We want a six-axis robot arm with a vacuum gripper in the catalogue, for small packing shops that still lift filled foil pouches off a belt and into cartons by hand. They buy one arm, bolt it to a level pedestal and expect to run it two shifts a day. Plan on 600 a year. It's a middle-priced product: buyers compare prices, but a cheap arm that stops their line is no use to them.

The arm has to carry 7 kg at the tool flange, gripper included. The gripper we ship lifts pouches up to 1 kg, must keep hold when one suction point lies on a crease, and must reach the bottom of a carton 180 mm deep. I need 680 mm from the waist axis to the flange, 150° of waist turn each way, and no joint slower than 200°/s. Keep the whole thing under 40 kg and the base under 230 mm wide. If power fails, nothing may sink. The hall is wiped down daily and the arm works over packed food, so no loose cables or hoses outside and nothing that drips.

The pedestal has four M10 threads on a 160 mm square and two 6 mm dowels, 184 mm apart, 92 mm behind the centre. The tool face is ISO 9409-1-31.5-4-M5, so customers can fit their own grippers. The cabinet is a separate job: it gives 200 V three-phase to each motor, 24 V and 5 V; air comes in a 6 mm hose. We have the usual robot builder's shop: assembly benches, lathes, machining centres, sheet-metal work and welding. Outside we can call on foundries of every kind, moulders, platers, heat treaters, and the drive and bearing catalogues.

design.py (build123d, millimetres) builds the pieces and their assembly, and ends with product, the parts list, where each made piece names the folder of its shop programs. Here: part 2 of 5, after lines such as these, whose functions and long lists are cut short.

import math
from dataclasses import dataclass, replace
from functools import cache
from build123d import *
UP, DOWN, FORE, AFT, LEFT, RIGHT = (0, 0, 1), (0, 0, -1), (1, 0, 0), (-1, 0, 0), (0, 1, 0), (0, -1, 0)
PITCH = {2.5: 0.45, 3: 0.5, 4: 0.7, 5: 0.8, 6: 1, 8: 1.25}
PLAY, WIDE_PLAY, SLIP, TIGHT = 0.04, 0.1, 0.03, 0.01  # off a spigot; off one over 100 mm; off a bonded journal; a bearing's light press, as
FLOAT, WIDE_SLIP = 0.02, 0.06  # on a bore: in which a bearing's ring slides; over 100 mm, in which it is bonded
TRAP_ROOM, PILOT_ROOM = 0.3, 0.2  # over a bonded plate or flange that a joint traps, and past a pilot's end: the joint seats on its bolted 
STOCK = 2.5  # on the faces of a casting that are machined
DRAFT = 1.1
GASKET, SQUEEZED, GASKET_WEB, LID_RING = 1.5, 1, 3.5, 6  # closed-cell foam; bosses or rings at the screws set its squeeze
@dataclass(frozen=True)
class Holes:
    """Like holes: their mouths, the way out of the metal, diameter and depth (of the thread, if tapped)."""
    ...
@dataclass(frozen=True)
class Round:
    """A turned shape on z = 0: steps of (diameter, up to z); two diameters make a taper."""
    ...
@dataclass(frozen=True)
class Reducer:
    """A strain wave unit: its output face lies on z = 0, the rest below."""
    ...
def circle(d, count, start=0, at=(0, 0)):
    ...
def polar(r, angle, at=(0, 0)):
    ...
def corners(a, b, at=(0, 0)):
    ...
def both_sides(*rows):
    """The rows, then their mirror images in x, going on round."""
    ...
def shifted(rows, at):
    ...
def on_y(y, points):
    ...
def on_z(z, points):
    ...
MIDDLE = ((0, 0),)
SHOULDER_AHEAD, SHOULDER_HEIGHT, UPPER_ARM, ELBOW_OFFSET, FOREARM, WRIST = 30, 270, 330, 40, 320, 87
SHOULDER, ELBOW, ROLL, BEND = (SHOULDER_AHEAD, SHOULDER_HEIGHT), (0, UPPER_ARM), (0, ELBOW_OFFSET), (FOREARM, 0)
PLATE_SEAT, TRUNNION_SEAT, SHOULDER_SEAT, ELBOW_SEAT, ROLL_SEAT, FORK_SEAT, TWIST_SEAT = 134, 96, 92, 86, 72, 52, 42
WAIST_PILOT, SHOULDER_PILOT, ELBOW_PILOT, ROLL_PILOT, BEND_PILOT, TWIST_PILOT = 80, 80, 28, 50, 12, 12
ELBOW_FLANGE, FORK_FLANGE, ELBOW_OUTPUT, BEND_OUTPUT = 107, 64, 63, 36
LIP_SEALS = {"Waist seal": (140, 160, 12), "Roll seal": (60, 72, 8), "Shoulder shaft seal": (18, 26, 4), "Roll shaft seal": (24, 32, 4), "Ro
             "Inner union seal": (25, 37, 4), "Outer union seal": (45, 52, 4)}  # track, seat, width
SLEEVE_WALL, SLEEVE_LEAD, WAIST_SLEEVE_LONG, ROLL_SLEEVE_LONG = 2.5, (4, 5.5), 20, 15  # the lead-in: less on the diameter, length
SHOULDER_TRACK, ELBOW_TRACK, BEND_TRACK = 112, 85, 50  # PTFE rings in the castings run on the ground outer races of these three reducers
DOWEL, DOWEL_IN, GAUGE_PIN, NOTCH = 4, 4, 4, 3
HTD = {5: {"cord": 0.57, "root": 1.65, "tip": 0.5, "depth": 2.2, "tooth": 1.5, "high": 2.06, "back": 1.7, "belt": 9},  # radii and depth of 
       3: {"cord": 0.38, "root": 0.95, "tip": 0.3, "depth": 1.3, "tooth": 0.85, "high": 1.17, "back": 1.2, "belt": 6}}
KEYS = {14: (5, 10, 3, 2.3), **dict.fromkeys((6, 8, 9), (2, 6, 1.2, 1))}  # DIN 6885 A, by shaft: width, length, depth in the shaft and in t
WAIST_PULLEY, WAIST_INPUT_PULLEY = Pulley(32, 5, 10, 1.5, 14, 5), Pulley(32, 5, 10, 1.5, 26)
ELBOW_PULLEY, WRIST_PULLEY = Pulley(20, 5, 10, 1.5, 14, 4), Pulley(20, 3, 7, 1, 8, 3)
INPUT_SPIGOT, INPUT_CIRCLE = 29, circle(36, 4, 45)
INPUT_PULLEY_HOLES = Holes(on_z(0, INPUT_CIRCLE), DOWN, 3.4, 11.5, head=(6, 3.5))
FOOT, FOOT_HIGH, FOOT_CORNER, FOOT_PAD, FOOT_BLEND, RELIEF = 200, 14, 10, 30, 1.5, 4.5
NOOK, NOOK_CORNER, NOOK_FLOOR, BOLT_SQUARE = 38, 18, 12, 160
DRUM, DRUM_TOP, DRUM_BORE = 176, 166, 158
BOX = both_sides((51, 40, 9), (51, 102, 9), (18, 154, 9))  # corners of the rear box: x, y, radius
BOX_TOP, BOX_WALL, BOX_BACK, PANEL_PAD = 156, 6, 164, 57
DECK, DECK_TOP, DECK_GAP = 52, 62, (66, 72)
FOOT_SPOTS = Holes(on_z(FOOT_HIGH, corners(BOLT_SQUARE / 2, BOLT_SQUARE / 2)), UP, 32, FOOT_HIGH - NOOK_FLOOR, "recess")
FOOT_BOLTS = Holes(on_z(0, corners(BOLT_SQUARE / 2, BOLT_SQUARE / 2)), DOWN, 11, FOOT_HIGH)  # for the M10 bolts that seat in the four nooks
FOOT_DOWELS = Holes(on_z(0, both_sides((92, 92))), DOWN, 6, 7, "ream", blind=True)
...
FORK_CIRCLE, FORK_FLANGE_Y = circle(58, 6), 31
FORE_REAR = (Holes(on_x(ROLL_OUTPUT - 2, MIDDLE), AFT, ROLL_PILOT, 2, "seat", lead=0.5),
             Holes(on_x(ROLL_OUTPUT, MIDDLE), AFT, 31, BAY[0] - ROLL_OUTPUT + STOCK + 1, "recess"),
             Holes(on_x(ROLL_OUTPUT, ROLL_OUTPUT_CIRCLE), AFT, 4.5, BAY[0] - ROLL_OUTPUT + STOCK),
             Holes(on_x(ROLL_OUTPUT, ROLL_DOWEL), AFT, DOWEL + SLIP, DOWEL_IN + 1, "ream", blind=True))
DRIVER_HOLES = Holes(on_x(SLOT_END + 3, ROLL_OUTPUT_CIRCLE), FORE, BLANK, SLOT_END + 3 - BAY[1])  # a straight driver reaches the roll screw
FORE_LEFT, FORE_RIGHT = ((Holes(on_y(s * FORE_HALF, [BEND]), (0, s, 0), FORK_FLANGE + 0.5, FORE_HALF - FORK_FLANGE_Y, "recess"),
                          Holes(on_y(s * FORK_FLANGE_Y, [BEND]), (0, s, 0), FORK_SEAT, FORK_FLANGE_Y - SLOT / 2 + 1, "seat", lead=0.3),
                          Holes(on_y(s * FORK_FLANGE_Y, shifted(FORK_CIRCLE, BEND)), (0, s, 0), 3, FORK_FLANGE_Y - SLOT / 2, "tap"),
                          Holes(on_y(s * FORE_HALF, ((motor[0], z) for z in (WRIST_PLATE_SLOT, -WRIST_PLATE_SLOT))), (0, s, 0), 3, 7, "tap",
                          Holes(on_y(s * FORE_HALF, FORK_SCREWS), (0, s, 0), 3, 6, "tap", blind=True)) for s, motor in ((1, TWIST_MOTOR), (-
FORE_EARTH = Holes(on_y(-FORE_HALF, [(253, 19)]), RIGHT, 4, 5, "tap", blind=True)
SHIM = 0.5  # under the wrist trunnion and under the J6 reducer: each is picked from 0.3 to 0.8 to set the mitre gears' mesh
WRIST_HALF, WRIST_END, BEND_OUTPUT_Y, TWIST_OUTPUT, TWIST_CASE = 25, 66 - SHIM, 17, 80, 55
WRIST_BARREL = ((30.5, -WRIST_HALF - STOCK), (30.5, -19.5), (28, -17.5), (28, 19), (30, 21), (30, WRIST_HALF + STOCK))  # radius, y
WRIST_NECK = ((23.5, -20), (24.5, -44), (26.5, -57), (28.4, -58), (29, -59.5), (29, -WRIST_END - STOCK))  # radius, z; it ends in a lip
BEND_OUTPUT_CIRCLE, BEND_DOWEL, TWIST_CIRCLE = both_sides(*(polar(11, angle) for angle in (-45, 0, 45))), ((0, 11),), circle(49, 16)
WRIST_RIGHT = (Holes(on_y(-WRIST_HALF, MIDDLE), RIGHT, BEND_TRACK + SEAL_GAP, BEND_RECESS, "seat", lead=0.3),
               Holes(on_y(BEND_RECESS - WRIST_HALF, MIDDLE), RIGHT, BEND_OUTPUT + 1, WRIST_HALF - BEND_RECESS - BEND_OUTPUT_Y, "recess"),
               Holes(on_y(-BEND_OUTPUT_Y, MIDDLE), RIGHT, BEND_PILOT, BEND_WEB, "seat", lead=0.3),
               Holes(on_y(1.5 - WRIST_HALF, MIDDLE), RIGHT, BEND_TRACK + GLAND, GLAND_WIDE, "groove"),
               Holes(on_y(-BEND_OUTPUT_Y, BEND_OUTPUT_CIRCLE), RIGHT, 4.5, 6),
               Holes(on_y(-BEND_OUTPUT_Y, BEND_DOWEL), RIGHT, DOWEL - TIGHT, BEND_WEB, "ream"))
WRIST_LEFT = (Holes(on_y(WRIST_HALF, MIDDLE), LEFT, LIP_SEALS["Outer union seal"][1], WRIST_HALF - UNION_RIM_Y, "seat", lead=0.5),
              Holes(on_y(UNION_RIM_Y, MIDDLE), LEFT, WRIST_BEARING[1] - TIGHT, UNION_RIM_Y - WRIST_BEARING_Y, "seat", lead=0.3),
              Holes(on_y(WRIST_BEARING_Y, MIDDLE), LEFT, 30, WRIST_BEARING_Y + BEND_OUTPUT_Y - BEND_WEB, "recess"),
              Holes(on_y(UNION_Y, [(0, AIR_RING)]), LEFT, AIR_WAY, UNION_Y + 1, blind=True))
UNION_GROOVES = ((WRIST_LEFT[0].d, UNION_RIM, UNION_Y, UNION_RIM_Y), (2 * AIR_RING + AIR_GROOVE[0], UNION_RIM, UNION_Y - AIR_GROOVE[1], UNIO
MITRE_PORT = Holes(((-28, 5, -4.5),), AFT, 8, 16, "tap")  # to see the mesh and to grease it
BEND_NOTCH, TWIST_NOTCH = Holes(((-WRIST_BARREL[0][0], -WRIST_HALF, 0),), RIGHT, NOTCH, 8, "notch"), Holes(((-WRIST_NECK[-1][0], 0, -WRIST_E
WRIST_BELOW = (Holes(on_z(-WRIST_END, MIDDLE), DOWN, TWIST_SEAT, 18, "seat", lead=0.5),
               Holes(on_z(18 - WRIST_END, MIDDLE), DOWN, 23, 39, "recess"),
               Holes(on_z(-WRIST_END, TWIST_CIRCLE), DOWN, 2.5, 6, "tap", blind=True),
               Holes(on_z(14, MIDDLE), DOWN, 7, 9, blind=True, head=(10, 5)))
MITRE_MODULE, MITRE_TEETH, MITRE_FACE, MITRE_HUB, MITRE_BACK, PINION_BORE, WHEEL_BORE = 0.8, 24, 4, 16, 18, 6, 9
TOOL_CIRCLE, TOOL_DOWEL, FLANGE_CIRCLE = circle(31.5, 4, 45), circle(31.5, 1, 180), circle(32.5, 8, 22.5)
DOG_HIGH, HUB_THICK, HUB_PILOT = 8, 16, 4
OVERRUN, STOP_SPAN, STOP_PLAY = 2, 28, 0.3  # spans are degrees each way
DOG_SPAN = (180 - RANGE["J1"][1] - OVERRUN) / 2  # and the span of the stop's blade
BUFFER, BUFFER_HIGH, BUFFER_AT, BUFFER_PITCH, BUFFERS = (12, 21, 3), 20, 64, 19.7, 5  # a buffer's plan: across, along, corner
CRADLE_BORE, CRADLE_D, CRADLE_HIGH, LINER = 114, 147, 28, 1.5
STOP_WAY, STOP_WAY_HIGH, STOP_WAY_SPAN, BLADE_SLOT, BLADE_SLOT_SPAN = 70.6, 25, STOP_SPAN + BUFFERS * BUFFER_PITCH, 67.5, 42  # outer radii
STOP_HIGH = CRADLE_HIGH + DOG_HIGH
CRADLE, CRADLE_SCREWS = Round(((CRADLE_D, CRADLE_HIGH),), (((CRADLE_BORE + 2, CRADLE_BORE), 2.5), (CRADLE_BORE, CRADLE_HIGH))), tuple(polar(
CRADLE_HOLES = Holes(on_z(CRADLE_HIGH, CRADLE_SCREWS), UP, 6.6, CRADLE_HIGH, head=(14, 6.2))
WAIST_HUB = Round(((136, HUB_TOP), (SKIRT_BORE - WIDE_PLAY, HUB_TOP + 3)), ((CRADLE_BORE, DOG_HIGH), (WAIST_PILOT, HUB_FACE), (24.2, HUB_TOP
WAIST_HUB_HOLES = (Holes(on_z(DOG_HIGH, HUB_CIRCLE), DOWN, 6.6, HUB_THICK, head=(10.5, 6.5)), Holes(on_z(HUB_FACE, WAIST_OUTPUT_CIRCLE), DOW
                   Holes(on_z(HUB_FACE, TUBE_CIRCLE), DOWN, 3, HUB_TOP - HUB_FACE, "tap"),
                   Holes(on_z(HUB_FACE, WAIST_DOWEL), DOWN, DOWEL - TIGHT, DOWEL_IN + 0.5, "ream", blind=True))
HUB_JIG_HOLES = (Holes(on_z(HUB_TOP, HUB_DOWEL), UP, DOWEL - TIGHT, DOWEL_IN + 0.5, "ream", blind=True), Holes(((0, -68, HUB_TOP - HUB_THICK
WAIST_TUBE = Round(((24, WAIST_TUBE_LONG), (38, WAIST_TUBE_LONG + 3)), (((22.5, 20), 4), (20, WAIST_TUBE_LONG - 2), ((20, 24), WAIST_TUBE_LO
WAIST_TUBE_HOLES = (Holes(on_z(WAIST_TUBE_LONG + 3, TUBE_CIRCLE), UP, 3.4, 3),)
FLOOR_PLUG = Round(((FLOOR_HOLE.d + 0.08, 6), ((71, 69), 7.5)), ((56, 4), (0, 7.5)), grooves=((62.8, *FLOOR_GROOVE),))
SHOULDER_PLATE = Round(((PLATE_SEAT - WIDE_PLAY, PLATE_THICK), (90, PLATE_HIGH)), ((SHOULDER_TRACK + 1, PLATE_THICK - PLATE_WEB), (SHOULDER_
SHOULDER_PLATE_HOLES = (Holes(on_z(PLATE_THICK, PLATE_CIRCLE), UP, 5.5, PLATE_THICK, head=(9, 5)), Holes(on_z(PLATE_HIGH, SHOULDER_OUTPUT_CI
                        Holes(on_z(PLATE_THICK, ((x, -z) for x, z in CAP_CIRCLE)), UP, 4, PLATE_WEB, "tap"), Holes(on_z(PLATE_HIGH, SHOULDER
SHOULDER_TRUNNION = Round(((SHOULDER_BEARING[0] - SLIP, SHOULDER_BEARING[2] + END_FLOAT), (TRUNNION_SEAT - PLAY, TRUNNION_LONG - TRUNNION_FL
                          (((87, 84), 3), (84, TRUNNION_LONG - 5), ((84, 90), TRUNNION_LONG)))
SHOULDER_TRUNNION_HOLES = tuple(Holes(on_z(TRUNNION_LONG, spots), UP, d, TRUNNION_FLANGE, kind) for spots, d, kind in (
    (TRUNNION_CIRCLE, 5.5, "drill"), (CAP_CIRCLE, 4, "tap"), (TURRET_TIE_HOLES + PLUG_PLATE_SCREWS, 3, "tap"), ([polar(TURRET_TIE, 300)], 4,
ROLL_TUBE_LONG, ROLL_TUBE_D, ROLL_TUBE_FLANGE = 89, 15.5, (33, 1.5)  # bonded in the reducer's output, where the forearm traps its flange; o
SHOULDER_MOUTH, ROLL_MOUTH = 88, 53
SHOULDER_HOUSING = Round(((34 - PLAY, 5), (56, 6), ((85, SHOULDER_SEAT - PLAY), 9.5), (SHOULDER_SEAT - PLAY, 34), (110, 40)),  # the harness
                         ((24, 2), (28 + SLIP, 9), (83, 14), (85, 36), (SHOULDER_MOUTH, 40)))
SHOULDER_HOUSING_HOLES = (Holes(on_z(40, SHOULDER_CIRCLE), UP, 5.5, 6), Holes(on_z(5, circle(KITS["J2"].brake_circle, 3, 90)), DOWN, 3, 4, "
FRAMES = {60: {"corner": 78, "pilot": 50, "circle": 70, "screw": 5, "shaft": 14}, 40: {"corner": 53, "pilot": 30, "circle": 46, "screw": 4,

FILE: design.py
REAR_SOCKETS = (-4, 17), (-17, 0), (-4, -17)  # power, brake and encoder of the 60 mm frame: inside its outline, so it is plugged in its place
WRIST_SOCKETS = 57  # from the flange: they face the far window of the bay
REDUCERS = {
    "J1": Reducer(81, (-56, -42), ((113, -42), (138, -54), (DECK_SEAT.d - PLAY, -63)), 5, (WAIST_PILOT - PLAY, 20), ((26, -21),), ((42, -72),), 26, (),
                  (Holes(on_z(-42, WAIST_CIRCLE), UP, 6.6, 12, head=(10.5, 6.5)), Holes(on_z(-63, both_sides((TIE_PITCH / 2, 45))), DOWN, 3, 6, "tap")),
                  (Holes(on_z(0, WAIST_OUTPUT_CIRCLE), UP, 8, 15, "tap"), Holes(on_z(0, WAIST_DOWEL), UP, DOWEL + SLIP, DOWEL_IN + 1, "ream")),
                  (Holes(on_z(-72, MIDDLE), DOWN, INPUT_SPIGOT, 3, "seat"), Holes(on_z(-72, INPUT_CIRCLE), DOWN, 3, 10, "tap"))),
    "J2": Reducer(81, (-56, -42), ((SHOULDER_TRACK, -51), ((SHOULDER_TRACK, 109), -55), (SHOULDER_MOUTH - PLAY, -57)), 6, (SHOULDER_PILOT - PLAY, 14), ((18, -6), (22 + FLOAT, -15)), (), 14, (6, -56, -42),
                  (Holes(on_z(-6, SHOULDER_CIRCLE), UP, 5.5, 49, head=(9, 6)),),
                  (Holes(on_z(0, SHOULDER_OUTPUT_CIRCLE), UP, 6, 13, "tap"), Holes(on_z(0, SHOULDER_DOWEL), UP, DOWEL - TIGHT, DOWEL_IN, "ream"))),
    "J3": Reducer(63, (-47, -36), (((82, ELBOW_TRACK), -7.5), (ELBOW_TRACK, -37), (ELBOW_SEAT - PLAY, -46), (ELBOW_FLANGE, -52)), 3.5, (ELBOW_OUTPUT, 12.5), (), ((14 - TIGHT, -64),), 0, (6.5, -64, -52),
                  (Holes(on_z(-46, ELBOW_CIRCLE), UP, 5.5, 6), Holes(on_z(-52, ELBOW_TOP), DOWN, 4, 6, "tap")),
                  (Holes(on_z(0, ELBOW_OUTPUT_CIRCLE), UP, 6, 12.5, "tap"), Holes(on_z(0, ELBOW_DOWEL), UP, DOWEL + SLIP, DOWEL_IN + 1, "ream")), spigot=(ELBOW_PILOT - SLIP, 6)),
    "J4": Reducer(50, (-27, -19), ((ROLL_SEAT - PLAY, -29),), 3, (ROLL_PILOT - PLAY, 12),
                  ((ROLL_TUBE_FLANGE[0], -ROLL_TUBE_FLANGE[1] - TRAP_ROOM), (ROLL_TUBE_D, -3.5), (LIP_SEALS["Roll bore seal"][1], -8), (27 + FLOAT, -13)), (), 21, (10, -27, -19),
                  (Holes(on_z(-3, ROLL_CIRCLE), UP, 3.4, 26, head=(6, 3)),),
                  (Holes(on_z(0, ROLL_OUTPUT_CIRCLE), UP, 4, 9, "tap"), Holes(on_z(0, ROLL_DOWEL), UP, DOWEL - TIGHT, DOWEL_IN, "ream"))),
    "J5": Reducer(43, (-19, -14), (((49, BEND_TRACK), -2.7), (BEND_TRACK, -8.5), (FORK_SEAT - PLAY, -14), (FORK_FLANGE, -19), (50, -21.5)), 1.5, (BEND_OUTPUT, 6.5), (), ((8 - TIGHT, -30),), 0, (3.5, -30, -22),
                  (Holes(on_z(-19, FORK_CIRCLE), DOWN, 3.4, 5, head=(7, 1)),),  # the flange is the toothed ring; only the cup and a 5 mm roller ring reach into the wrist
                  (Holes(on_z(0, BEND_OUTPUT_CIRCLE), UP, 4, 7, "tap"), Holes(on_z(0, ((x, -z) for x, z in BEND_DOWEL)), UP, DOWEL + SLIP, DOWEL_IN + 1, "ream")), spigot=(BEND_PILOT - SLIP, 4.5)),
    "J6": Reducer(35, (-27, -20), ((TWIST_CASE, -14), (TWIST_SEAT - PLAY, -31), (22, -58)), 3, (38, 12), ((TWIST_PILOT, -2 - PILOT_ROOM), (5, -13)), ((12, MITRE_BACK - TWIST_OUTPUT), (WHEEL_BORE - TIGHT, -73)), 5, (),
                  (Holes(on_z(-3, TWIST_CIRCLE), UP, 2.9, 11),), (Holes(on_z(0, FLANGE_CIRCLE), UP, 3, 7, "tap"), Holes(on_z(0, TOOL_DOWEL), UP, 5, 4, "ream")))}


# Sketches and features that several pieces share

def outline(circles, inset=0, plane=Plane.XY):
    """The taut line anticlockwise round circles (u, v, radius); a negative radius is a hollow."""
    rounds = [(Vector(u, v), r - inset) for u, v, r in circles]
    normals = [math.atan2((b - a).Y, (b - a).X) - math.acos((r - s) / (b - a).length) for (a, r), (b, s) in zip(rounds, rounds[1:] + rounds[:1])]

    def on(k, angle):
        centre, r = rounds[k % len(rounds)]
        return plane.from_local_coords(centre + Vector(math.cos(angle), math.sin(angle)) * r)
    edges = []
    for k, (_, r) in enumerate(rounds):
        sweep = math.copysign((math.copysign(1, r) * (normals[k] - normals[k - 1])) % math.tau, r)
        edges += [Edge.make_three_point_arc(on(k, normals[k - 1]), on(k, normals[k - 1] + sweep / 2), on(k, normals[k])), Edge.make_line(on(k, normals[k]), on(k + 1, normals[k]))]
    return Wire(edges)


def rounded(width, height, r, at=(0, 0)):
    return tuple((u, v, r) for u, v in corners(width / 2 - r, height / 2 - r, at))


def between(first, second, share):
    return tuple(tuple(a + (b - a) * share for a, b in zip(p, q)) for p, q in zip(first, second))


def side(y):
    return Plane.XZ.offset(-y)


def lean(height):
    return height * math.tan(math.radians(DRAFT))


def across(sections, ruled=True):
    """A loft along y through sections (y, circles, inset)."""
    return Solid.make_loft([outline(circles, inset, side(y)) for y, circles, inset in sections], ruled)


def mirrored(sections):
    """The sections from y = 0 outward, with their twins on the other side."""
    return [*((-y, *rest) for y, *rest in sections[:0:-1]), *sections]


def prism(circles, y0, y1, inset=0):
    return Solid.extrude(Face(outline(circles, inset, side(y0))), (0, y1 - y0, 0))


def upright(circles, z0, z1, inset=0):
    """A body that stands on the floor and leans in by the draft."""
    return Solid.make_loft([outline(circles, inset + lean(z), Plane.XY.offset(z)) for z in (z0, z1)], True)


def spun(points, at=(0, 0, 0), axis=UP):
    """A closed section of (radius, height), revolved."""
    return Plane(at, z_dir=axis).location * Solid.revolve(Face(Wire.make_polygon([(r, 0, z) for r, z in points])), 360, Axis.Z)


def drum(points, at=(0, 0, 0), axis=UP):
    return spun([(0, points[0][1]), *points, (0, points[-1][1])], at, axis)


def ring(outer, inner, z0, z1):
    return spun([(inner / 2, z0), (outer / 2, z0), (outer / 2, z1), (inner / 2, z1)])


def block(x, y, z):
    return Solid.make_box(*(abs(b - a) for a, b in (x, y, z)), Plane((min(x), min(y), min(z))))


def stairs(steps, start=0):
    """The (radius, z) corners of a list of steps."""
    points = []
    for d, end in steps:
        first, last = d if isinstance(d, tuple) else (d, d)
        points += [p for p in ((first / 2, start), (last / 2, end)) if p not in points[-1:]]
        start = end
    return points


def section(shape):
    """The outside and the inside of a turned shape, from z = 0 up, with square edges broken."""
    outside, inside = stairs(shape.outside), stairs(shape.inside or ((0, shape.outside[-1][1]),))
    loop, sides = [Vector(p) for p in outside + inside[::-1]], ([], [])
    for k, p in enumerate(loop):
        back, on = loop[k - 1] - p, loop[(k + 1) % len(loop)] - p
        edge = min(shape.edge, 0.5 * back.length, 0.5 * on.length)
        square = p.X > 2.05 and abs(back.dot(on)) < 1e-9 and on.cross(back).Z > 0 and edge >= 0.25
        sides[k >= len(outside)].extend((q.X, q.Y) for q in ((p + back.normalized() * edge, p + on.normalized() * edge) if square else (p,)))
    return sides[0], sides[1][::-1]


def drilled_depth(holes):
    return holes.depth + (3 * PITCH[holes.d] if holes.kind == "tap" and holes.blind else 0)


def cut(*groups):
    """Takes holes out of the piece that is being built."""
    for holes in groups:
        r = holes.d / 2
        mouth = [(holes.head[0] / 2, 0), (holes.head[0] / 2, -holes.head[1]), (r, -holes.head[1])] if holes.head else [(r + holes.lead, 0), (r, -holes.lead)] if holes.lead else [(r, 0)]
        core = [(r - PITCH[holes.d] / 2, z) for z in (-holes.depth, -drilled_depth(holes))] if holes.kind == "tap" and holes.blind else []
        add([drum([*mouth, (r, -holes.depth), *core], spot, holes.out) for spot in holes.spots], mode=Mode.SUBTRACT)


def take(*solids):
    for solid in solids:
        add(solid, mode=Mode.SUBTRACT)


def flat(distance, z0, z1):
    return block((distance, distance + 10), (-10, 10), (z0, z1))


def key_seat(shaft, end, way):
    """The seat of a parallel key, opposite the flat, near the end of a shaft that points that way along z."""
    wide, long, deep, _ = KEYS[shaft]
    return Plane((deep - shaft / 2, 0, end - way * (long / 2 + 1)), UP, AFT).location


def keyway(bore, length):
    wide, *_, deep = KEYS[bore]
    return block((0, -bore / 2 - deep), (-wide / 2, wide / 2), (0, length))


def parallel_key(shaft):
    wide, long, *_ = KEYS[shaft]
    with BuildPart(mode=Mode.PRIVATE) as key:
        with BuildSketch():
            SlotOverall(long, wide)
        extrude(amount=wide)
    return key.part


def turned(shape, holes=(), flats=()):
    outside, inside = section(shape)
    with BuildPart() as piece:
        with BuildSketch(Plane.XZ):
            Polygon(*outside, *inside[::-1], align=None)
        revolve(axis=Axis.Z)
        take(*(ring(d + 4, d, z0, z1) for d, z0, z1 in shape.grooves), *(flat(*f) for f in flats))
        cut(*holes)
    return piece.part


def sheet(circles, thickness, holes=(), slots=()):
    """A flat piece on z = 0, with holes (diameter, places) and slots (length, width, angle, places)."""
    with BuildPart() as piece:
        with BuildSketch():
            add(Face(outline(circles)))
            for d, places in holes:
                with Locations(*places):
                    Circle(d / 2, mode=Mode.SUBTRACT)
            for length, width, angle, places in slots:
                with Locations(*places):
                    SlotOverall(length, width, rotation=angle, mode=Mode.SUBTRACT)
        extrude(amount=thickness)
    return piece.part


def gasket(circles, opening, screws=(), exhausts=()):
    """A frame of foam, with a tab round the ring at each screw and round each exhaust."""
    edge, holes = outline(circles), [*((at, LID_RING) for at in screws), *((at, EXHAUST + 1) for at in exhausts)]
    with BuildPart() as piece:
        with BuildSketch():
            add(Face(edge))
            add(Face(opening), mode=Mode.SUBTRACT)
            for at, d in holes:
                SlotCenterPoint((Vector(at) + edge.closest_points(at)[0]) / 2, at, d + 5)
            add(Face(edge), mode=Mode.INTERSECT)
            for at, d in holes:
                with Locations(at):
                    Circle(d / 2 + 0.1, mode=Mode.SUBTRACT)
        extrude(amount=GASKET)
    return piece.part


# Castings: a body with its stock, less a core with its prints, then machined

def end_stock(at, out, pull=LEFT, half=60):
    """What lies beyond the stock on an end face, which is drafted both ways from the parting."""
    roof = ((-half, 1.5), (0, 1.5 + lean(half)), (half, 1.5), (half, 100), (-half, 100))
    return Plane(at, pull, out).location * Solid.extrude(Face(Wire.make_polygon([(x, -125, z) for x, z in roof])), (0, 250, 0))


BASE_PLAN = ((0, 0, DRUM / 2), (68, 72, -8), *BOX[1:-1], (-68, 72, -8))


@cache
def base_body():
    with BuildPart() as body:
        add(upright(rounded(FOOT, FOOT, FOOT_CORNER), -STOCK, FOOT_HIGH))
        fillet(body.edges().group_by(Axis.Z)[-1], FOOT_BLEND)
        for at in corners(FOOT / 2, FOOT / 2):
            take(Solid.make_loft([outline(rounded(2 * NOOK, 2 * NOOK, NOOK_CORNER, at), inset, Plane.XY.offset(z)) for z, inset in ((NOOK_FLOOR, 0), (FOOT_HIGH + 1, -1))], True))
        add([drum(((14, NOOK_FLOOR - 1), (13, FOOT_HIGH)), (x, y, 0)) for x, y, _ in FOOT_BOLTS.spots])
        add(drum([(DRUM / 2 - lean(z - FOOT_HIGH), z) for z in (0, DRUM_TOP + STOCK)]))
        add(upright(BOX, -STOCK, BOX_TOP + STOCK, -lean(BOX_TOP)))
        add(upright(rounded(PANEL_PAD, 30, 3, (0, BOX_BACK + 1.5 - 15)), -STOCK, BOX_TOP + STOCK, -lean(BOX_TOP)))
    return body.part


@cache
def base_core():
    with BuildPart() as core:
        add(drum([(DRUM_BORE / 2 - lean(abs(z + STOCK)), z) for z in (-25, -STOCK, DRUM_TOP + 25)]))
        add(Solid.make_loft([outline(BOX, BOX_WALL - lean(BOX_TOP / 2) + lean(abs(z + STOCK)) * share, Plane.XY.offset(z)) for z, share in ((-25, 1), (-STOCK, 0), (BOX_TOP - 11, 0.5))], True))
        with BuildPart(mode=Mode.SUBTRACT):
            add(block((-100, 100), (-100, 170), (DECK + 1, DECK_TOP - 1)))
            add(drum(((DECK_FACE.d / 2 - 1, DECK_TOP - 2), (DECK_FACE.d / 2 - 2, DECK_TOP + STOCK))))
            add([upright(rounded(*MOTOR_PAD, 5, at), DECK - 1.5, DECK + 2) for at in MOTOR_PADS])
            take(drum([(DECK_SEAT.d / 2 - STOCK, z) for z in (0, 100)]), upright(rounded(DECK_GAP[0], 120, 5, (0, DECK_GAP[1] + 60)), 40, 80, -lean(DECK_TOP)))
        take(*(drum(((6, -30), (6, 16), (3, 20)), (x, y, 0)) for x, y in BOTTOM_SCREWS if y > DRUM / 2))
        take(block((-50, 50), (BOX_BACK - 10, 200), (-30, 200)))
        add(prism(rounded(*PANEL_WINDOW, WINDOW_CORNER, (0, PANEL_MIDDLE)), BOX_BACK - 12, BOX_BACK + 10) & base_body())
    return core.part


def make_base():
    with BuildPart() as base:
        add(base_body())
        take(base_core())
        far, lane = (-200, 200), (FOOT_PAD - FOOT / 2, FOOT / 2 - FOOT_PAD)
        take(block(far, far, (-10, 0)), block(lane, far, (-10, RELIEF)), block(far, lane, (-10, RELIEF)), block(far, far, (DRUM_TOP, 200)), block(far, (BOX_BACK, 200), far))
        with BuildPart(mode=Mode.SUBTRACT):
            add(block(far, far, (BOX_TOP, 200)))
            Cylinder(DRUM / 2, 400, mode=Mode.SUBTRACT)
        take(upright_pocket(HATCH, BOX_TOP, HATCH_DEEP))
        cut(FOOT_SPOTS, FOOT_BOLTS, FOOT_DOWELS, WAIST_SEAL_SEAT, WAIST_ZERO, DECK_FACE, DECK_SEAT, DECK_TAPS, DECK_EARTH, MOTOR_PAD_TAPS, BOTTOM_TAPS, HATCH_TAPS, PANEL_TAPS)
        take(*(upright_pocket(rounded(*MOTOR_PAD, 5, at), DECK, 3) for at in MOTOR_PADS))
    return base.part


def upright_pocket(circles, top, depth):
    return Solid.extrude(Face(outline(circles, 0, Plane.XY.offset(top))), (0, 0, -depth))


SHOULDER_AXIS = (SHOULDER_AHEAD, 0, SHOULDER_HEIGHT)


@cache
def turret_body():
    with BuildPart() as body:
        add(across([(CHEEK_IN + 0.5, NECK, 0), (DISC / 2 + 2, NECK, 1)]))
        add(drum(((DISC / 2, FLOOR + 2), (DISC / 2, 222), (CHEEK_OUT - 8, 250))), mode=Mode.INTERSECT)
        take(drum(((72, CHEEK_OUT), (76, DISC / 2 + 2)), SHOULDER_AXIS, LEFT))
        add(drum((*CHEEK, (71.7, CHEEK_FACE + STOCK)), SHOULDER_AXIS, LEFT))
        mirror(about=Plane.XZ)
        disc = drum(((SKIRT / 2 + STOCK, SKIRT_END - 4), (SKIRT / 2 + STOCK, FLOOR - 4), (DISC / 2, FLOOR - 2), (DISC / 2, FLOOR_TOP)))
        add(disc.fillet(DISC_BLEND, disc.edges().filter_by(GeomType.CIRCLE).group_by(Axis.Z)[-1]))
        take(end_stock((0, 0, SKIRT_END), DOWN, half=75))
    return body.part


@cache
def turret_core():
    room, under = SKIRT_BORE / 2 - STOCK, FLOOR_TOP - FLOOR_WALL
    with BuildPart() as core:
        with BuildSketch(Plane.YZ.offset(-20)):
            Polygon(*NECK_WAY, align=None)
            mirror(about=Plane.YZ)
        extrude(amount=42)
        add(block((-12, 22), (-67, -47), (195, 225)))
        add(drum(((room, SKIRT_END - 30), (room, under - 6), (room - 6, under), (FLOOR_HOLE.d / 2 - STOCK, under), (FLOOR_HOLE.d / 2 - STOCK, FLOOR_TOP + 15))))
        add(drum(((RIGHT_CHEEK[0].d / 2 - STOCK, -100), (RIGHT_CHEEK[0].d / 2 - STOCK, -TRUNNION_Y - STOCK), (RIGHT_CHEEK[1].d / 2 - STOCK, -TRUNNION_Y - STOCK), (RIGHT_CHEEK[1].d / 2 - STOCK, 0),
                  (LEFT_CHEEK[1].d / 2 - STOCK, 0), (LEFT_CHEEK[1].d / 2 - STOCK, 100)), SHOULDER_AXIS, LEFT))
    return core.part


def make_turret():
    with BuildPart() as turret:
        add(turret_body())
        take(turret_core())
        take(ring(200, 0, 100, SKIRT_END), spun(((SKIRT / 2 - 1, SKIRT_END), (100, SKIRT_END), (100, FLOOR), (SKIRT / 2, FLOOR), (SKIRT / 2, SKIRT_END + 1))))
        take(*(drum(((CAP_SEAT, CHEEK_FACE), (CAP_SEAT, 100)), SHOULDER_AXIS, way) for way in (LEFT, RIGHT)))
        cut(SKIRT_SEAT, SKIRT_TAPS, SKIRT_DOWEL, FLOOR_HOLE, *LEFT_CHEEK, SHOULDER_GLAND, CHEEK_ZERO, *RIGHT_CHEEK)
        take(drum(((FLOOR_HOLE.d / 2, FLOOR_TOP - FLOOR_LEAD[1]), (FLOOR_HOLE.d / 2 + FLOOR_LEAD[0], FLOOR_TOP))))
    return turret.part


def elbow_slot(grown=0):
    """The gap in the upper arm's fork; its floor falls away behind and in front, where the forearm folds in."""
    normal, slope = Vector(polar(1, 90 + SLOT_SLOPE)), math.tan(math.radians(SLOT_SLOPE))
    through, floor = Vector(ELBOW_MOTOR) + normal * (SLOT_OVER_MOTOR - grown), SLOT_FLOOR - grown
    with BuildPart() as slot:
        with BuildSketch(Plane.XZ):
            Polygon((100, 430), (-100, 430), (-100, through.Y - (100 + through.X) * slope), (through.X + (floor - through.Y) / slope, floor),
                    (SLOT_BROW - grown, floor), (SLOT_CHIN[0] - grown, SLOT_CHIN[1]), (100, SLOT_CHIN[1]), align=None)
        extrude(amount=FORK_IN + grown, both=True)
        fillet([e for e in slot.edges() if abs(e.center().Y) > FORK_IN - 1 and e.center().Z <= floor + 0.1], 3)
    return slot.part


MOTOR_WINDOW = tuple((*polar(far, SLOT_SLOPE + 45 + 90 * k, ELBOW_MOTOR), r) for k, (far, r) in enumerate(2 * ((35.4, 7), (29.3, 11.5))))  # longer along the belt
LIFT_SEAT = rounded(22, 36, 10.5, (LIFT_AT[0] - 11, LIFT_AT[1]))


@cache
def arm_body():
    with BuildPart() as body:
        add(across(mirrored([(0, ARM_MID, -1), (FORK_IN + 1, ARM_MID, 0), (ARM_HALF + 2, between(ARM_MID, ARM_SIDE, 15 / 13), 0)])))
        add(across(mirrored([(0, TONGUE, 0), (BARREL_HALF, TONGUE, lean(BARREL_HALF))])))
        take(*(drum(((7, 0), (7.4, 10)), spot, holes.out) for holes in ARM_CLAMPS for spot in holes.spots))
    return body.part


@cache
def arm_core():
    lower = ((20, 250, 20), (-45, 250, 20))
    with BuildPart() as core:
        add(across(mirrored([(0, (*lower, *ARM_MID[1:3]), ARM_WALL - 1), (47, (*lower, *ARM_MID[1:3]), ARM_WALL), (50, (*lower, *between(ARM_MID, ARM_SIDE, 0.2)[1:3]), ARM_WALL + 2)])))
        take(elbow_slot(4))
        add(prism(rounded(48, 50, 8, (-11, 62)), -19, SHOULDER_FLANGE_BACK))
        add(prism(MOTOR_WINDOW, -90, 90))
        add(drum(((55.5, -70), (55.5, -18), (59, -14), (59, SHOULDER_FLANGE_BACK - 1), (58, SHOULDER_FLANGE_BACK), (SHOULDER_SEAT / 2 - STOCK, SHOULDER_FLANGE_BACK), (SHOULDER_SEAT / 2 - STOCK, SHOULDER_FLANGE_Y + STOCK),
                  (ARM_LEFT[0].d / 2 - STOCK, SHOULDER_FLANGE_Y + STOCK), (ARM_LEFT[0].d / 2 - STOCK, 70)), axis=LEFT))
        add(drum([(ELBOW_SEAT / 2 - STOCK, y) for y in (-90, 90)], (0, 0, UPPER_ARM), LEFT))
    return core.part


def make_upper_arm():
    with BuildPart() as arm:
        add(arm_body())
        take(elbow_slot(), arm_core())
        take(*(block((-100, 100), (s * ARM_HALF, s * 100), (0, 450)) for s in (1, -1)))
        take(prism(shifted(ELBOW_PLATE, ELBOW_MOTOR), ELBOW_PLATE_Y, ARM_HALF + 1, -ELBOW_PLATE_ROOM))
        take(block((-20, 20), (-40, 40), (-80, GATE_FLAT)), prism(LIFT_SEAT, -70, 70))
        cut(*ARM_CLAMPS, ARM_SEAT, *ARM_LEFT, *ARM_RIGHT, ROOT_TIE_TAPS, ARM_EARTH, BARREL_ZERO, ARM_ZERO, LIFTING_TAPS)
    return arm.part


BACK_OUT = Vector(-math.cos(math.radians(BACK_LEAN)), 0, math.sin(math.radians(BACK_LEAN)))
BACK = Plane(BACK_OUT * (ELBOW_BARREL - BACK_SUNK) + Vector(LEFT).cross(BACK_OUT) * BACK_UP, RIGHT, BACK_OUT)
BACK_RECESS = rounded(BACK_LID[0] + 1, BACK_LID[1] + 1, 6.5)
EJECTOR_SEAT, EJECTOR_SEAT_AT = (EJECTOR[0] + 4, EJECTOR[1] + 3), (EJECTOR_AT[0], EJECTOR_AT[1] + 0.5)

BACK_TAPS, EJECTOR_TAPS, ELBOW_EARTH = (Holes(tuple(tuple(BACK.from_local_coords(at)) for at in on_z(-deep, spots)), tuple(BACK_OUT), d, depth, "tap") for spots, deep, d, depth in (
    (BACK_SCREWS, 0, 3, 8), (shifted(EJECTOR_SCREWS, EJECTOR_AT), EJECTOR[2], 3, EJECTOR_PAD), ([BACK_EARTH], BACK_DEEP, 4, BACK_DEEP)))


def elbow_outline(y, share):
    """The elbow from the side: crowned like the forearm, but for its barrel, which tapers evenly."""
    crowned, tapered = between(ELBOW_MID, ELBOW_SIDE, share), between(ELBOW_MID, ELBOW_SIDE, y / HALF)
    return *crowned[:3], tapered[3], *crowned[4:]


@cache
def elbow_body():
    with BuildPart() as body:
        add(across([(y, elbow_outline(y, share), 0) for y, share in CROWN], False))
        mirror(about=Plane.XZ)
        take(end_stock((SEAM, 0, 0), FORE))
    return body.part


@cache
def elbow_core():
    with BuildPart() as core:
        add(across(mirrored([(y * (HALF - WALL) / HALF, elbow_outline(y, share), WALL) for y, share in CROWN]), False))
        take(block((BULKHEAD_BACK, 200), (-60, 60), (-100, 100)), BACK.location * block((-41, 41), (-36, 50), (-6, 20)))
        take(drum(((39, WEB_Y + 0.5), (44, 10), (47, 16), (48, 20), (48, 38), (53, 60)), axis=LEFT), drum(((34, WEB_Y - 2), (35.5, WEB_Y + 1)), axis=LEFT), drum(((44, 37), (48, 60)), axis=RIGHT))
        take(drum(((7, -10), (5, 11)), ELBOW_RIGHT[-1].spots[0], LEFT))
        take(BACK.location * block((-60, -7), (-18, 21), (-EJECTOR[2] - EJECTOR_PAD, 1.5 - EJECTOR[2])), BACK.location * block((20, 40), (-24, -9), (-2 * BACK_DEEP, 10)))  # the ejector's pad, the earth lug
        add(drum([(ELBOW_RIGHT[1].d / 2 - 2, y) for y in (30, 75)], axis=RIGHT))
        add(drum([(ELBOW_LEFT[0].d / 2 - STOCK, y) for y in (ELBOW_OUTPUT_Y + 4, 75)], axis=LEFT))
        add(drum(((26.5, 70), (26.5, BULKHEAD + STOCK), (33.5, BULKHEAD + STOCK), (33.5, SEAM + 40)), (0, *ROLL), FORE))
        add(block((70, BULKHEAD + 5), (-33, -20), (ELBOW_OFFSET - 5, ELBOW_OFFSET + 5)))  # lets the roll motor's leads through
    return core.part


def make_elbow_housing():
    with BuildPart() as elbow:
        add(elbow_body())
        take(elbow_core())
        take(block((SEAM, 200), (-60, 60), (-100, 100)))
        take(BACK.location * upright_pocket(BACK_RECESS, 10, 10), BACK.location * upright_pocket(rounded(*BACK_WINDOW, WINDOW_CORNER), 1, BACK_DEEP + 1))
        take(BACK.location * upright_pocket(rounded(*EJECTOR_SEAT, WINDOW_CORNER, EJECTOR_SEAT_AT), 0, EJECTOR[2]))
        cut(*ELBOW_LEFT, *ELBOW_RIGHT, *ELBOW_FRONT, ELBOW_NOTCH, BACK_TAPS, EJECTOR_TAPS, ELBOW_EARTH)
    return elbow.part


def fore_outline(inset, root=SEAM - 20, corner=3):
    """The forearm from the side, drawn in by inset, and cut off square at x = root."""
    high = FORE_ROOT + (FORE_TIP - FORE_ROOT) * (root + corner - SEAM) / (FOREARM - SEAM) - inset - corner
    return (*BEND, FORE_TIP - inset), (root + corner, high, corner), (root + corner, -high, corner)


def fork_slot():
    return upright_pocket(rounded(160, SLOT, SLOT_CORNER, (SLOT_END + 80, 0)), 70, 140)


@cache
def forearm_body():
    with BuildPart() as body:
        add(across([(y, fore_outline(EDGE * share), 0) for y, share in CROWN], False))
        mirror(about=Plane.XZ)
        take(end_stock((SEAM + SEAM_GAP, 0, 0), AFT), *(block((100, 400), (s * (FORE_HALF + 2), s * 60), (-60, 60)) for s in (1, -1)))
        add(drum(((FORE_NECK / 2 + 2, ROLL_OUTPUT - 5), (FORE_NECK / 2 + 2, SEAM + 2)), axis=FORE))
        take(end_stock(FORE_REAR[0].spots[0], AFT, half=35))
    return body.part


@cache
def forearm_core():
    rear, front = BAY[0] + 1.5, BAY[1]
    with BuildPart() as core:
        add(prism(rounded(front - rear, 2 * BAY_HALF, 7, ((rear + front) / 2, 0)), -60, 60))
        with BuildSketch(Plane.YZ.offset(rear + 6)):
            RectangleRounded(2 * BAY_SIDE - 4, 2 * BAY_ROOF, 5)
        extrude(amount=front - rear - 6)
        add(drum([(FORE_REAR[1].d / 2 - 2, x) for x in (ROLL_OUTPUT - 30, rear + 5)], axis=FORE))
    return core.part


BAY_FACE = rounded(20, 2 * BAY_HALF + 3, 6.5, (BAY[0] + 10, 0))  # milled for the heads of the roll screws


def make_forearm():
    with BuildPart() as forearm:
        add(forearm_body())
        take(fork_slot(), forearm_core())
        take(*(block((100, 400), (s * FORE_HALF, s * 60), (-60, 60)) for s in (1, -1)), prism(BAY_FACE, -60, 60))
        end, neck = ROLL_OUTPUT - 2, FORE_NECK / 2
        take(spun(((0, 100), (70, 100), (70, SEAM + SEAM_GAP), (neck, SEAM + SEAM_GAP), (neck, end + 0.5), (neck - 0.5, end), (0, end)), axis=FORE))
        cut(*FORE_REAR, *FORE_LEFT, *FORE_RIGHT, FORE_EARTH, DRIVER_HOLES, FORE_NOTCH, FORK_NOTCH)
    return forearm.part


@cache
def wrist_casting():
    with BuildPart() as body:
        add(drum(WRIST_BARREL, axis=LEFT))
        take(*(end_stock(Vector(out) * WRIST_HALF, out, FORE, 35) for out in (LEFT, RIGHT)))
        add(drum(((17, 0), *WRIST_NECK)))
        take(end_stock((0, 0, -WRIST_END), DOWN, FORE, 35))
    return body.part


@cache
def wrist_core():
    with BuildPart() as core:
        add(drum(((13, -11.5), (13, 50)), axis=LEFT))
        add(drum(((9.5, 0), (9.5, -50), (19, -50), (19, -90))))
    return core.part


def make_wrist_body():
    with BuildPart() as wrist:
        add(wrist_casting())
        take(wrist_core())
        take(*(drum(((32, WRIST_HALF), (32, 40)), axis=way) for way in (LEFT, RIGHT)), ring(80, 0, -100, -WRIST_END))
        take(*(Plane((0, 0, 0), z_dir=LEFT).location * ring(*groove) for groove in UNION_GROOVES))
        cut(*WRIST_RIGHT, *WRIST_LEFT, *WRIST_BELOW, MITRE_PORT, BEND_NOTCH, TWIST_NOTCH)
    return wrist.part


# Moulded covers: what the cavity forms, less what the core forms

GATE_WIDE, GATE_DEEP, GATE_LIFT = 8, 1.2, 1  # an edge gate lies this far over the rim, so that its vestige keeps off the gasket
ARM_GATE = (-ARM_SIDE[0][2], 250)  # on a flat pad at the rear of each arm cover, against which it is trimmed


@dataclass(frozen=True)
class Cover:
    skin: Solid
    hollow: Solid
    rim: float  # y of the parting
    screws: tuple
    hole: float
    well: float  # round the screw's head
    seat: float = 2  # of the head, over the rim
    foot: float = SQUEEZED  # of each boss, under the rim (over it, if negative): it bears on metal
    pad: tuple = ()  # x, z of the gate, where the skin leans away from it


def cover_outside(cover):
    with BuildPart() as outside:
        add(cover.skin)
        if cover.pad:
            (x, z), high = cover.pad, GATE_LIFT + GATE_DEEP + 0.3
            add(across([(cover.rim + y, rounded(2, GATE_WIDE + 3, 0.8, (x + 0.95, z)), lean(y)) for y in (0, high)]))
        if cover.foot > 0:
            add([drum(((cover.well / 2 + 1.3, -cover.foot), (cover.well / 2 + 1.4, 0)), at, LEFT) for at in on_y(cover.rim, cover.screws)])
        take(*(drum(((cover.hole / 2, -cover.foot), (cover.hole / 2, cover.seat), (cover.well / 2, cover.seat), (cover.well / 2 + lean(20), cover.seat + 20)), at, LEFT) for at in on_y(cover.rim, cover.screws)))
    return outside.part


def cover_inside(cover):
    with BuildPart() as inside:
        add(cover.hollow)
        take(*(drum(((cover.well / 2 + 1.4 - lean(cover.foot), -cover.foot), (cover.well / 2 + 1.4 + lean(23), 23)), at, LEFT) for at in on_y(cover.rim, cover.screws)))
    return inside.part


def moulded(cover, flipped=False):
    with BuildPart() as piece:
        add(cover_outside(cover))
        take(cover_inside(cover))
        if flipped:
            mirror(about=Plane.XZ, mode=Mode.REPLACE)
    return piece.part


CAP_OUTSIDE = ((71.5, 0), (70.7, 6), (68.5, 9), (63, 9.8), (61, 13.2)), 17.5  # radius and height up to the dome; its crown
CAP_FOOT = CHEEK_OUT - PLATE_Y - PLATE_THICK
CAP_SEAT_HIGH = 2.5 - CAP_FOOT
CAP_GATE = (-CAP_OUTSIDE[0][0][0], 0)  # on a flat pad at the rim
CAP_INSIDE = ((69, 0), (68.3, 5.2), (67.1, 6.8), (61.4, 7.5), (59.4, 10.9)), 15


def dome(steps, crown):
    edge, high = steps[-1]
    with BuildPart() as body:
        with BuildSketch():
            with BuildLine():
                Polyline((0, CHEEK_OUT + crown), (0, CHEEK_OUT), *((r, CHEEK_OUT + h) for r, h in steps))
                TangentArc((0, CHEEK_OUT + crown), (edge, CHEEK_OUT + high), tangent=(1, 0))
            make_face()
        revolve(axis=Axis.Y)
    return body.solid()


@cache
def shoulder_cover():
    return Cover(dome(*CAP_OUTSIDE), dome(*CAP_INSIDE), CHEEK_OUT, CAP_CIRCLE, 4.5, 8.2, CAP_SEAT_HIGH, CAP_FOOT, CAP_GATE)


@cache
def arm_cover(wall=2.5):
    rim, top = ARM_RISE[0][0], ARM_RISE[-1][0]
    skin, hollow = (across([(y - t * (y - rim) / (top - rim), between(ARM_SIDE, ARM_CROWN, share), t) for y, share in ARM_RISE], False) for t in (0, wall))
    return Cover(skin, hollow, rim, ARM_SCREWS, 4.5, 8.2, pad=ARM_GATE)


FORK_RIM = FORE_HALF + SQUEEZED
FORK_RISE = ((FORK_RIM, 0.148), *CROWN[-4:])


@cache
def fork_cover(wall=2):
    skin, hollow = (across([(y - t * (y - FORK_RIM) / (HALF - FORK_RIM), fore_outline(EDGE * share + t * (1.2 - 0.9 * share), SEAM + SEAM_GAP + t + lean(y - FORK_RIM), 3 - t), 0) for y, share in FORK_RISE], False) for t in (0, wall))
    return Cover(skin, hollow, FORK_RIM, FORK_SCREWS, 3.4, 6.2)


def make_shoulder_cover():
    return moulded(shoulder_cover())


def make_left_arm_cover():
    return moulded(arm_cover())


def make_right_arm_cover():
    return moulded(arm_cover(), flipped=True)


def make_fork_cover():
    return moulded(fork_cover())


# Sheet pieces, and gaskets at their free thickness

RECEPTACLE_HOLES = tuple(p for shell, at in RECEPTACLES.values() for p in corners(SHELLS[shell]["screws"] / 2, SHELLS[shell]["screws"] / 2, at))
PANEL_THREADS = tuple(Holes(on_z(PANEL_THICK, spots), UP, d, PANEL_THICK, "tap") for spots, d in ((RECEPTACLE_HOLES, 3), ([AIR_AT], 8), ([EARTH_AT], 4), ([BREATHER_AT], 6)))
PANEL_HOLES = (*PANEL_THREADS, Holes(on_z(PANEL_THICK, PANEL_SCREWS), UP, 3.4, PANEL_THICK))
WAIST_PLATE, WAIST_PLATE_THICK = both_sides((43, -27, 5), (43, 1, 5), (27, 27, 5)), 4
WRIST_PLATE, WRIST_PLATE_THICK = ((0, MOTOR_DROP - WRIST_PLATE_SLOT, 4), (17, -17, 4), (17, 17, 4), (0, MOTOR_DROP + WRIST_PLATE_SLOT, 4), (-17, 17, 4), (-17, -17, 4)), 2
ELBOW_PLATE_THICK, TIE_SLOT, TIE_BRIDGE = 3, (9, 4), 5.5
BRACKET_PLAN = ((*BRACKET_SCREWS[0], 4.5), *((*polar(BRACKET_TIE, BRACKET_ANGLE + turn), 4.5) for turn in (-8, 8)), (*BRACKET_SCREWS[1], 4.5), (0, 0, -27))
PLUG_BRACKET_PLAN = ((*BRACKET_SCREWS[2], 4.5), *((*polar(far, ROLL_TIE_ANGLE, ROLL_TIE), 3.5) for far in (7, -7)), (-35, 55, 4), (-33, 43, -7), (*BRACKET_SCREWS[3], 4.5), (0, 0, -27))
PLUG_BRACKET_TAP = Holes(on_z(TIE_THICK, [PLUG_POST_AT]), UP, 3, TIE_THICK, "tap")
PLUG_PLATE_TAP = Holes(on_z(TIE_THICK, [(PLUG_PAD_AT[0], COUPLING_AT - COUPLING_EYE)]), UP, 3, TIE_THICK, "tap")
LID_EXHAUST = shifted([EXHAUST_AT], EJECTOR_AT)


def in_plan(groups):
    return [(holes.d, [spot[:2] for spot in holes.spots]) for holes in groups]


def motor_holes(frame):
    size = FRAMES[frame]
    return (size["pilot"] + 0.3, MIDDLE), (size["screw"] + 0.5, circle(size["circle"], 4, 45))


def flat_ring(outer, inner, thickness, hole, places):
    with BuildPart() as piece:
        with BuildSketch():
            Circle(outer / 2)
            Circle(inner / 2, mode=Mode.SUBTRACT)
            with Locations(*places):
                Circle(hole / 2, mode=Mode.SUBTRACT)
        extrude(amount=thickness)
    return piece.part


def make_stop_liner():
    return flat_ring(CRADLE_D, CRADLE_BORE, LINER, CRADLE_HOLES.d, CRADLE_SCREWS)


def make_pinion_shim():
    return flat_ring(FORK_FLANGE, FORK_SEAT + 0.2, SHIM, 3.4, FORK_CIRCLE)


def make_wheel_shim():
    return flat_ring(TWIST_CASE, TWIST_SEAT + 0.2, SHIM, 2.9, TWIST_CIRCLE)


def make_bottom_lid():
    return sheet(BASE_PLAN, LID, [(3.4, BOTTOM_SCREWS)])


def make_battery_lid():
    return sheet(HATCH_LID, LID, [(3.4, HATCH_SCREWS), (3.4, [(x, y + BOARD_Y) for x, y in BOARD_SCREWS])])


def make_elbow_lid():
    return sheet(rounded(*BACK_LID, 6), LID, [(3.4, BACK_SCREWS), (EXHAUST, LID_EXHAUST)])


def make_connector_panel():
    return sheet(rounded(*PANEL, 4), PANEL_THICK, [*((SHELLS[shell]["cut-out"], [at]) for shell, at in RECEPTACLES.values()), *in_plan(PANEL_HOLES)])


def make_waist_motor_plate():
    return sheet(WAIST_PLATE, WAIST_PLATE_THICK, motor_holes(60), [(8.5, 5.5, 90, WAIST_PLATE_SLOTS)])


def make_elbow_motor_plate():
    return sheet(ELBOW_PLATE, ELBOW_PLATE_THICK, [motor_holes(60)[0], (5.5, circle(FRAMES[60]["circle"], 4, 45 + SLOT_SLOPE))], [(7, 4.5, 85, ELBOW_PLATE_SLOTS)])


def make_wrist_motor_plate():
    return sheet(WRIST_PLATE, WRIST_PLATE_THICK, [*motor_holes(40), (3.4, [(0, MOTOR_DROP + BAY_POST_HIGH)])], [(5, 3.4, 0, [WRIST_PLATE[0][:2], WRIST_PLATE[3][:2]])])


def tie_plate(length):
    """A foot for two screws and a tongue along y; the harness is tied behind its head."""
    with BuildPart() as plate:
        with BuildSketch() as plan:
            Rectangle(TIE_PITCH + 9, 9)
            Rectangle(TIE_WIDE, length + 4, align=(Align.CENTER, Align.MIN))
            with Locations((0, length + 5.5)):
                Rectangle(TIE_WIDE + 5, 4)
            fillet(plan.vertices(), 1)
            with Locations(*circle(TIE_PITCH, 2)):
                Circle(1.7, mode=Mode.SUBTRACT)
        extrude(amount=TIE_THICK)
    return plate.part


def make_tie_plate():
    return tie_plate(TIE_LENGTH)


def make_short_tie_plate():
    return tie_plate(SHORT_TIE)


def make_tie_bar():
    return sheet(((0, 0, 3.2), (TIE_BAR, -6, -4), (TIE_BAR + 6, 0, 3.2), (TIE_BAR, 6, -4)), TIE_THICK, [(3.2, MIDDLE)])


def make_harness_bracket():
    return sheet(BRACKET_PLAN, TIE_THICK, [(3.4, BRACKET_SCREWS[:2])], [(*TIE_SLOT, BRACKET_ANGLE + 90, [polar(BRACKET_TIE - TIE_BRIDGE, BRACKET_ANGLE)])])


def make_plug_bracket():
    return sheet(PLUG_BRACKET_PLAN, TIE_THICK, [(3.4, BRACKET_SCREWS[2:]), *in_plan([PLUG_BRACKET_TAP])], [(*TIE_SLOT, ROLL_TIE_ANGLE, [polar(TIE_BRIDGE, ROLL_TIE_ANGLE - 90, ROLL_TIE)])])


def make_plug_plate():
    """A bar between two posts, a pad for the plug pairs and a tongue for the tie."""
    with BuildPart() as plate:
        with BuildSketch() as plan:
            Rectangle(PLUG_PLATE_SPAN + 9, 10)
            with Locations(PLUG_PAD_AT):
                Rectangle(*PLUG_PAD)
            with Locations((PLUG_PAD_AT[0], 0)):
                Rectangle(TIE_WIDE, PLUG_PLATE_TIE + 4, align=(Align.CENTER, Align.MAX))
            with Locations((PLUG_PAD_AT[0], -PLUG_PLATE_TIE - 5.5)):
                Rectangle(TIE_WIDE + 5, 4)
            fillet(plan.vertices(), 1)
            with Locations(*PLUG_PLATE_SCREWS):
                Circle(1.7, mode=Mode.SUBTRACT)
        extrude(amount=TIE_THICK)
        cut(PLUG_PLATE_TAP)
    return plate.part


def make_bottom_gasket():
    return gasket(BASE_PLAN, outline(BASE_PLAN, 5), BOTTOM_SCREWS)


def make_battery_gasket():
    return gasket(HATCH_LID, outline(HATCH), HATCH_SCREWS)


def make_panel_gasket():
    return gasket(rounded(*PANEL, 4), outline(rounded(*PANEL_WINDOW, WINDOW_CORNER)), PANEL_SCREWS)


def make_elbow_gasket():
    return gasket(rounded(*BACK_LID, 6), outline(rounded(*BACK_WINDOW, WINDOW_CORNER)), BACK_SCREWS, LID_EXHAUST)


def make_shoulder_gasket():
    with BuildPart() as piece:
        with BuildSketch():
            Circle(CAP_OUTSIDE[0][0][0])
            Circle(CAP_OUTSIDE[0][0][0] - GASKET_WEB, mode=Mode.SUBTRACT)
        extrude(amount=CAP_GASKET)
    return piece.part


def make_arm_gasket():
    return gasket(ARM_SIDE, outline(ARM_SIDE, GASKET_WEB))


def make_fork_gasket():
    inset = EDGE * FORK_RISE[0][1]
    return gasket(fore_outline(inset, SEAM + SEAM_GAP), outline(fore_outline(inset + 3, SEAM + SEAM_GAP + GASKET_WEB)))


def make_battery_board():
    return sheet(rounded(*BOARD, BOARD_CORNER), BOARD_THICK, [(3.2, BOARD_SCREWS), (2.64, CELL_PEGS)])


# Turned and milled pieces

def pulley_blank(pulley):
    top = pulley.flange + pulley.width
    return Round(((round(pulley.d + pulley.pitch + 1), pulley.flange), (pulley.d, top), *(() if pulley.screw else ((INPUT_SPIGOT - PLAY, top + 2),))), ((pulley.bore, top + (0 if pulley.screw else 2)),), 0.3)


def pulley_screw(pulley):
    return Holes(((pulley.d / 2, 0, pulley.flange + pulley.width / 2),), FORE, pulley.screw, (pulley.d - pulley.bore) / 2 + 1, "tap")


def groove_circles(pulley, flank=0.2):
    """Tip, root and tip of each HTD groove."""
    size, r = HTD[pulley.pitch], pulley.d / 2
    root, tip = r - size["depth"] + size["root"], r - size["tip"]
    apart = math.degrees(math.acos((root ** 2 + tip ** 2 - (size["root"] + size["tip"]) ** 2 - flank ** 2) / (2 * root * tip)))
    return [(*polar(far, 360 * (k + 0.5) / pulley.teeth + turn), radius) for k in range(pulley.teeth)
            for far, turn, radius in ((tip, -apart, size["tip"]), (root, 0, -size["root"]), (tip, apart, size["tip"]))]


def toothed(pulley):
    with BuildPart() as piece:
        add(turned(pulley_blank(pulley)))
        with BuildSketch(Plane.XY.offset(pulley.flange)):
            Circle(pulley.d)
            add(Face(outline(groove_circles(pulley), TIGHT)), mode=Mode.SUBTRACT)
        extrude(amount=pulley.width, mode=Mode.SUBTRACT)
        cut(pulley_screw(pulley) if pulley.screw else INPUT_PULLEY_HOLES)
        if pulley.screw:  # the key drives; the set screw takes up its play
            take(keyway(pulley.bore, pulley.flange + pulley.width))
    return piece.part


def make_waist_pulley():
    return toothed(WAIST_PULLEY)


def make_waist_input_pulley():
    return toothed(WAIST_INPUT_PULLEY)


def make_elbow_pulley():
    return toothed(ELBOW_PULLEY)


def make_wrist_pulley():
    return toothed(WRIST_PULLEY)


def sector(inner, outer, span, corner=0):
    """Part of a ring, span degrees each way from x."""
    with BuildSketch(mode=Mode.PRIVATE) as plan:
        with BuildLine():
            for r in (inner, outer):
                CenterArc((0, 0), r, -span, 2 * span)
            for angle in (span, -span):
                Line(polar(inner, angle), polar(outer, angle))
        make_face()
        if corner:
            fillet(plan.vertices(), corner)
    return plan.face()


def make_waist_hub():
    with BuildPart() as hub:
        add(turned(WAIST_HUB, (*WAIST_HUB_HOLES, *HUB_JIG_HOLES)))
        extrude(sector(CRADLE_BORE / 2 - 1, CRADLE_D / 2, 180 - DOG_SPAN), DOG_HIGH, UP, mode=Mode.SUBTRACT)
    return hub.part


def stop_plans():
    """The waist stop's shoe and its blade."""
    return [sector(CRADLE_BORE / 2, wall - STOP_PLAY, span) for wall, span in ((STOP_WAY, STOP_SPAN), (BLADE_SLOT, DOG_SPAN))]


def make_waist_stop():
    shoe, blade = stop_plans()
    with BuildPart() as stop:
        extrude(shoe, STOP_WAY_HIGH - STOP_PLAY, UP)
        extrude(blade, STOP_HIGH, UP)
    return stop.part


def make_stop_buffer():
    with BuildPart() as buffer:
        with BuildSketch():
            RectangleRounded(*BUFFER)
        extrude(amount=BUFFER_HIGH)
    return buffer.part


def cradle_plans():
    """The channel under the cradle and the slot in its roof; the reducer's case is their inner wall."""
    return [sector(CRADLE_BORE / 2 - 4, wall, span, BUFFER[2]) for wall, span in ((STOP_WAY, STOP_WAY_SPAN), (BLADE_SLOT, BLADE_SLOT_SPAN))]


def make_stop_cradle():
    channel, slot = cradle_plans()
    with BuildPart() as cradle:
        add(turned(CRADLE, [CRADLE_HOLES]))
        extrude(channel, STOP_WAY_HIGH, UP, mode=Mode.SUBTRACT)
        extrude(slot, CRADLE_HIGH, UP, mode=Mode.SUBTRACT)
    return cradle.part


def wear_sleeve(seal, length, stock=0):
    """Hardened and ground; the seal's lip rides up the cone at z = 0."""
    track, (less, lead) = LIP_SEALS[seal][0], SLEEVE_LEAD
    return Round((((track + stock - less, track + stock), lead), (track + stock, length)), ((track - 2 * SLEEVE_WALL - stock, length),), 0.3 + stock / 2)


def make_waist_sleeve():
    return turned(wear_sleeve("Waist seal", WAIST_SLEEVE_LONG))


def make_roll_sleeve():
    return turned(wear_sleeve("Roll seal", ROLL_SLEEVE_LONG))


def make_waist_tube():
    return turned(WAIST_TUBE, WAIST_TUBE_HOLES)


def make_floor_plug():
    return turned(FLOOR_PLUG)

def make_shoulder_plate():
    return turned(SHOULDER_PLATE, SHOULDER_PLATE_HOLES)


def make_shoulder_trunnion():
    return turned(SHOULDER_TRUNNION, SHOULDER_TRUNNION_HOLES)


def make_shoulder_housing():
    return turned(SHOULDER_HOUSING, SHOULDER_HOUSING_HOLES)
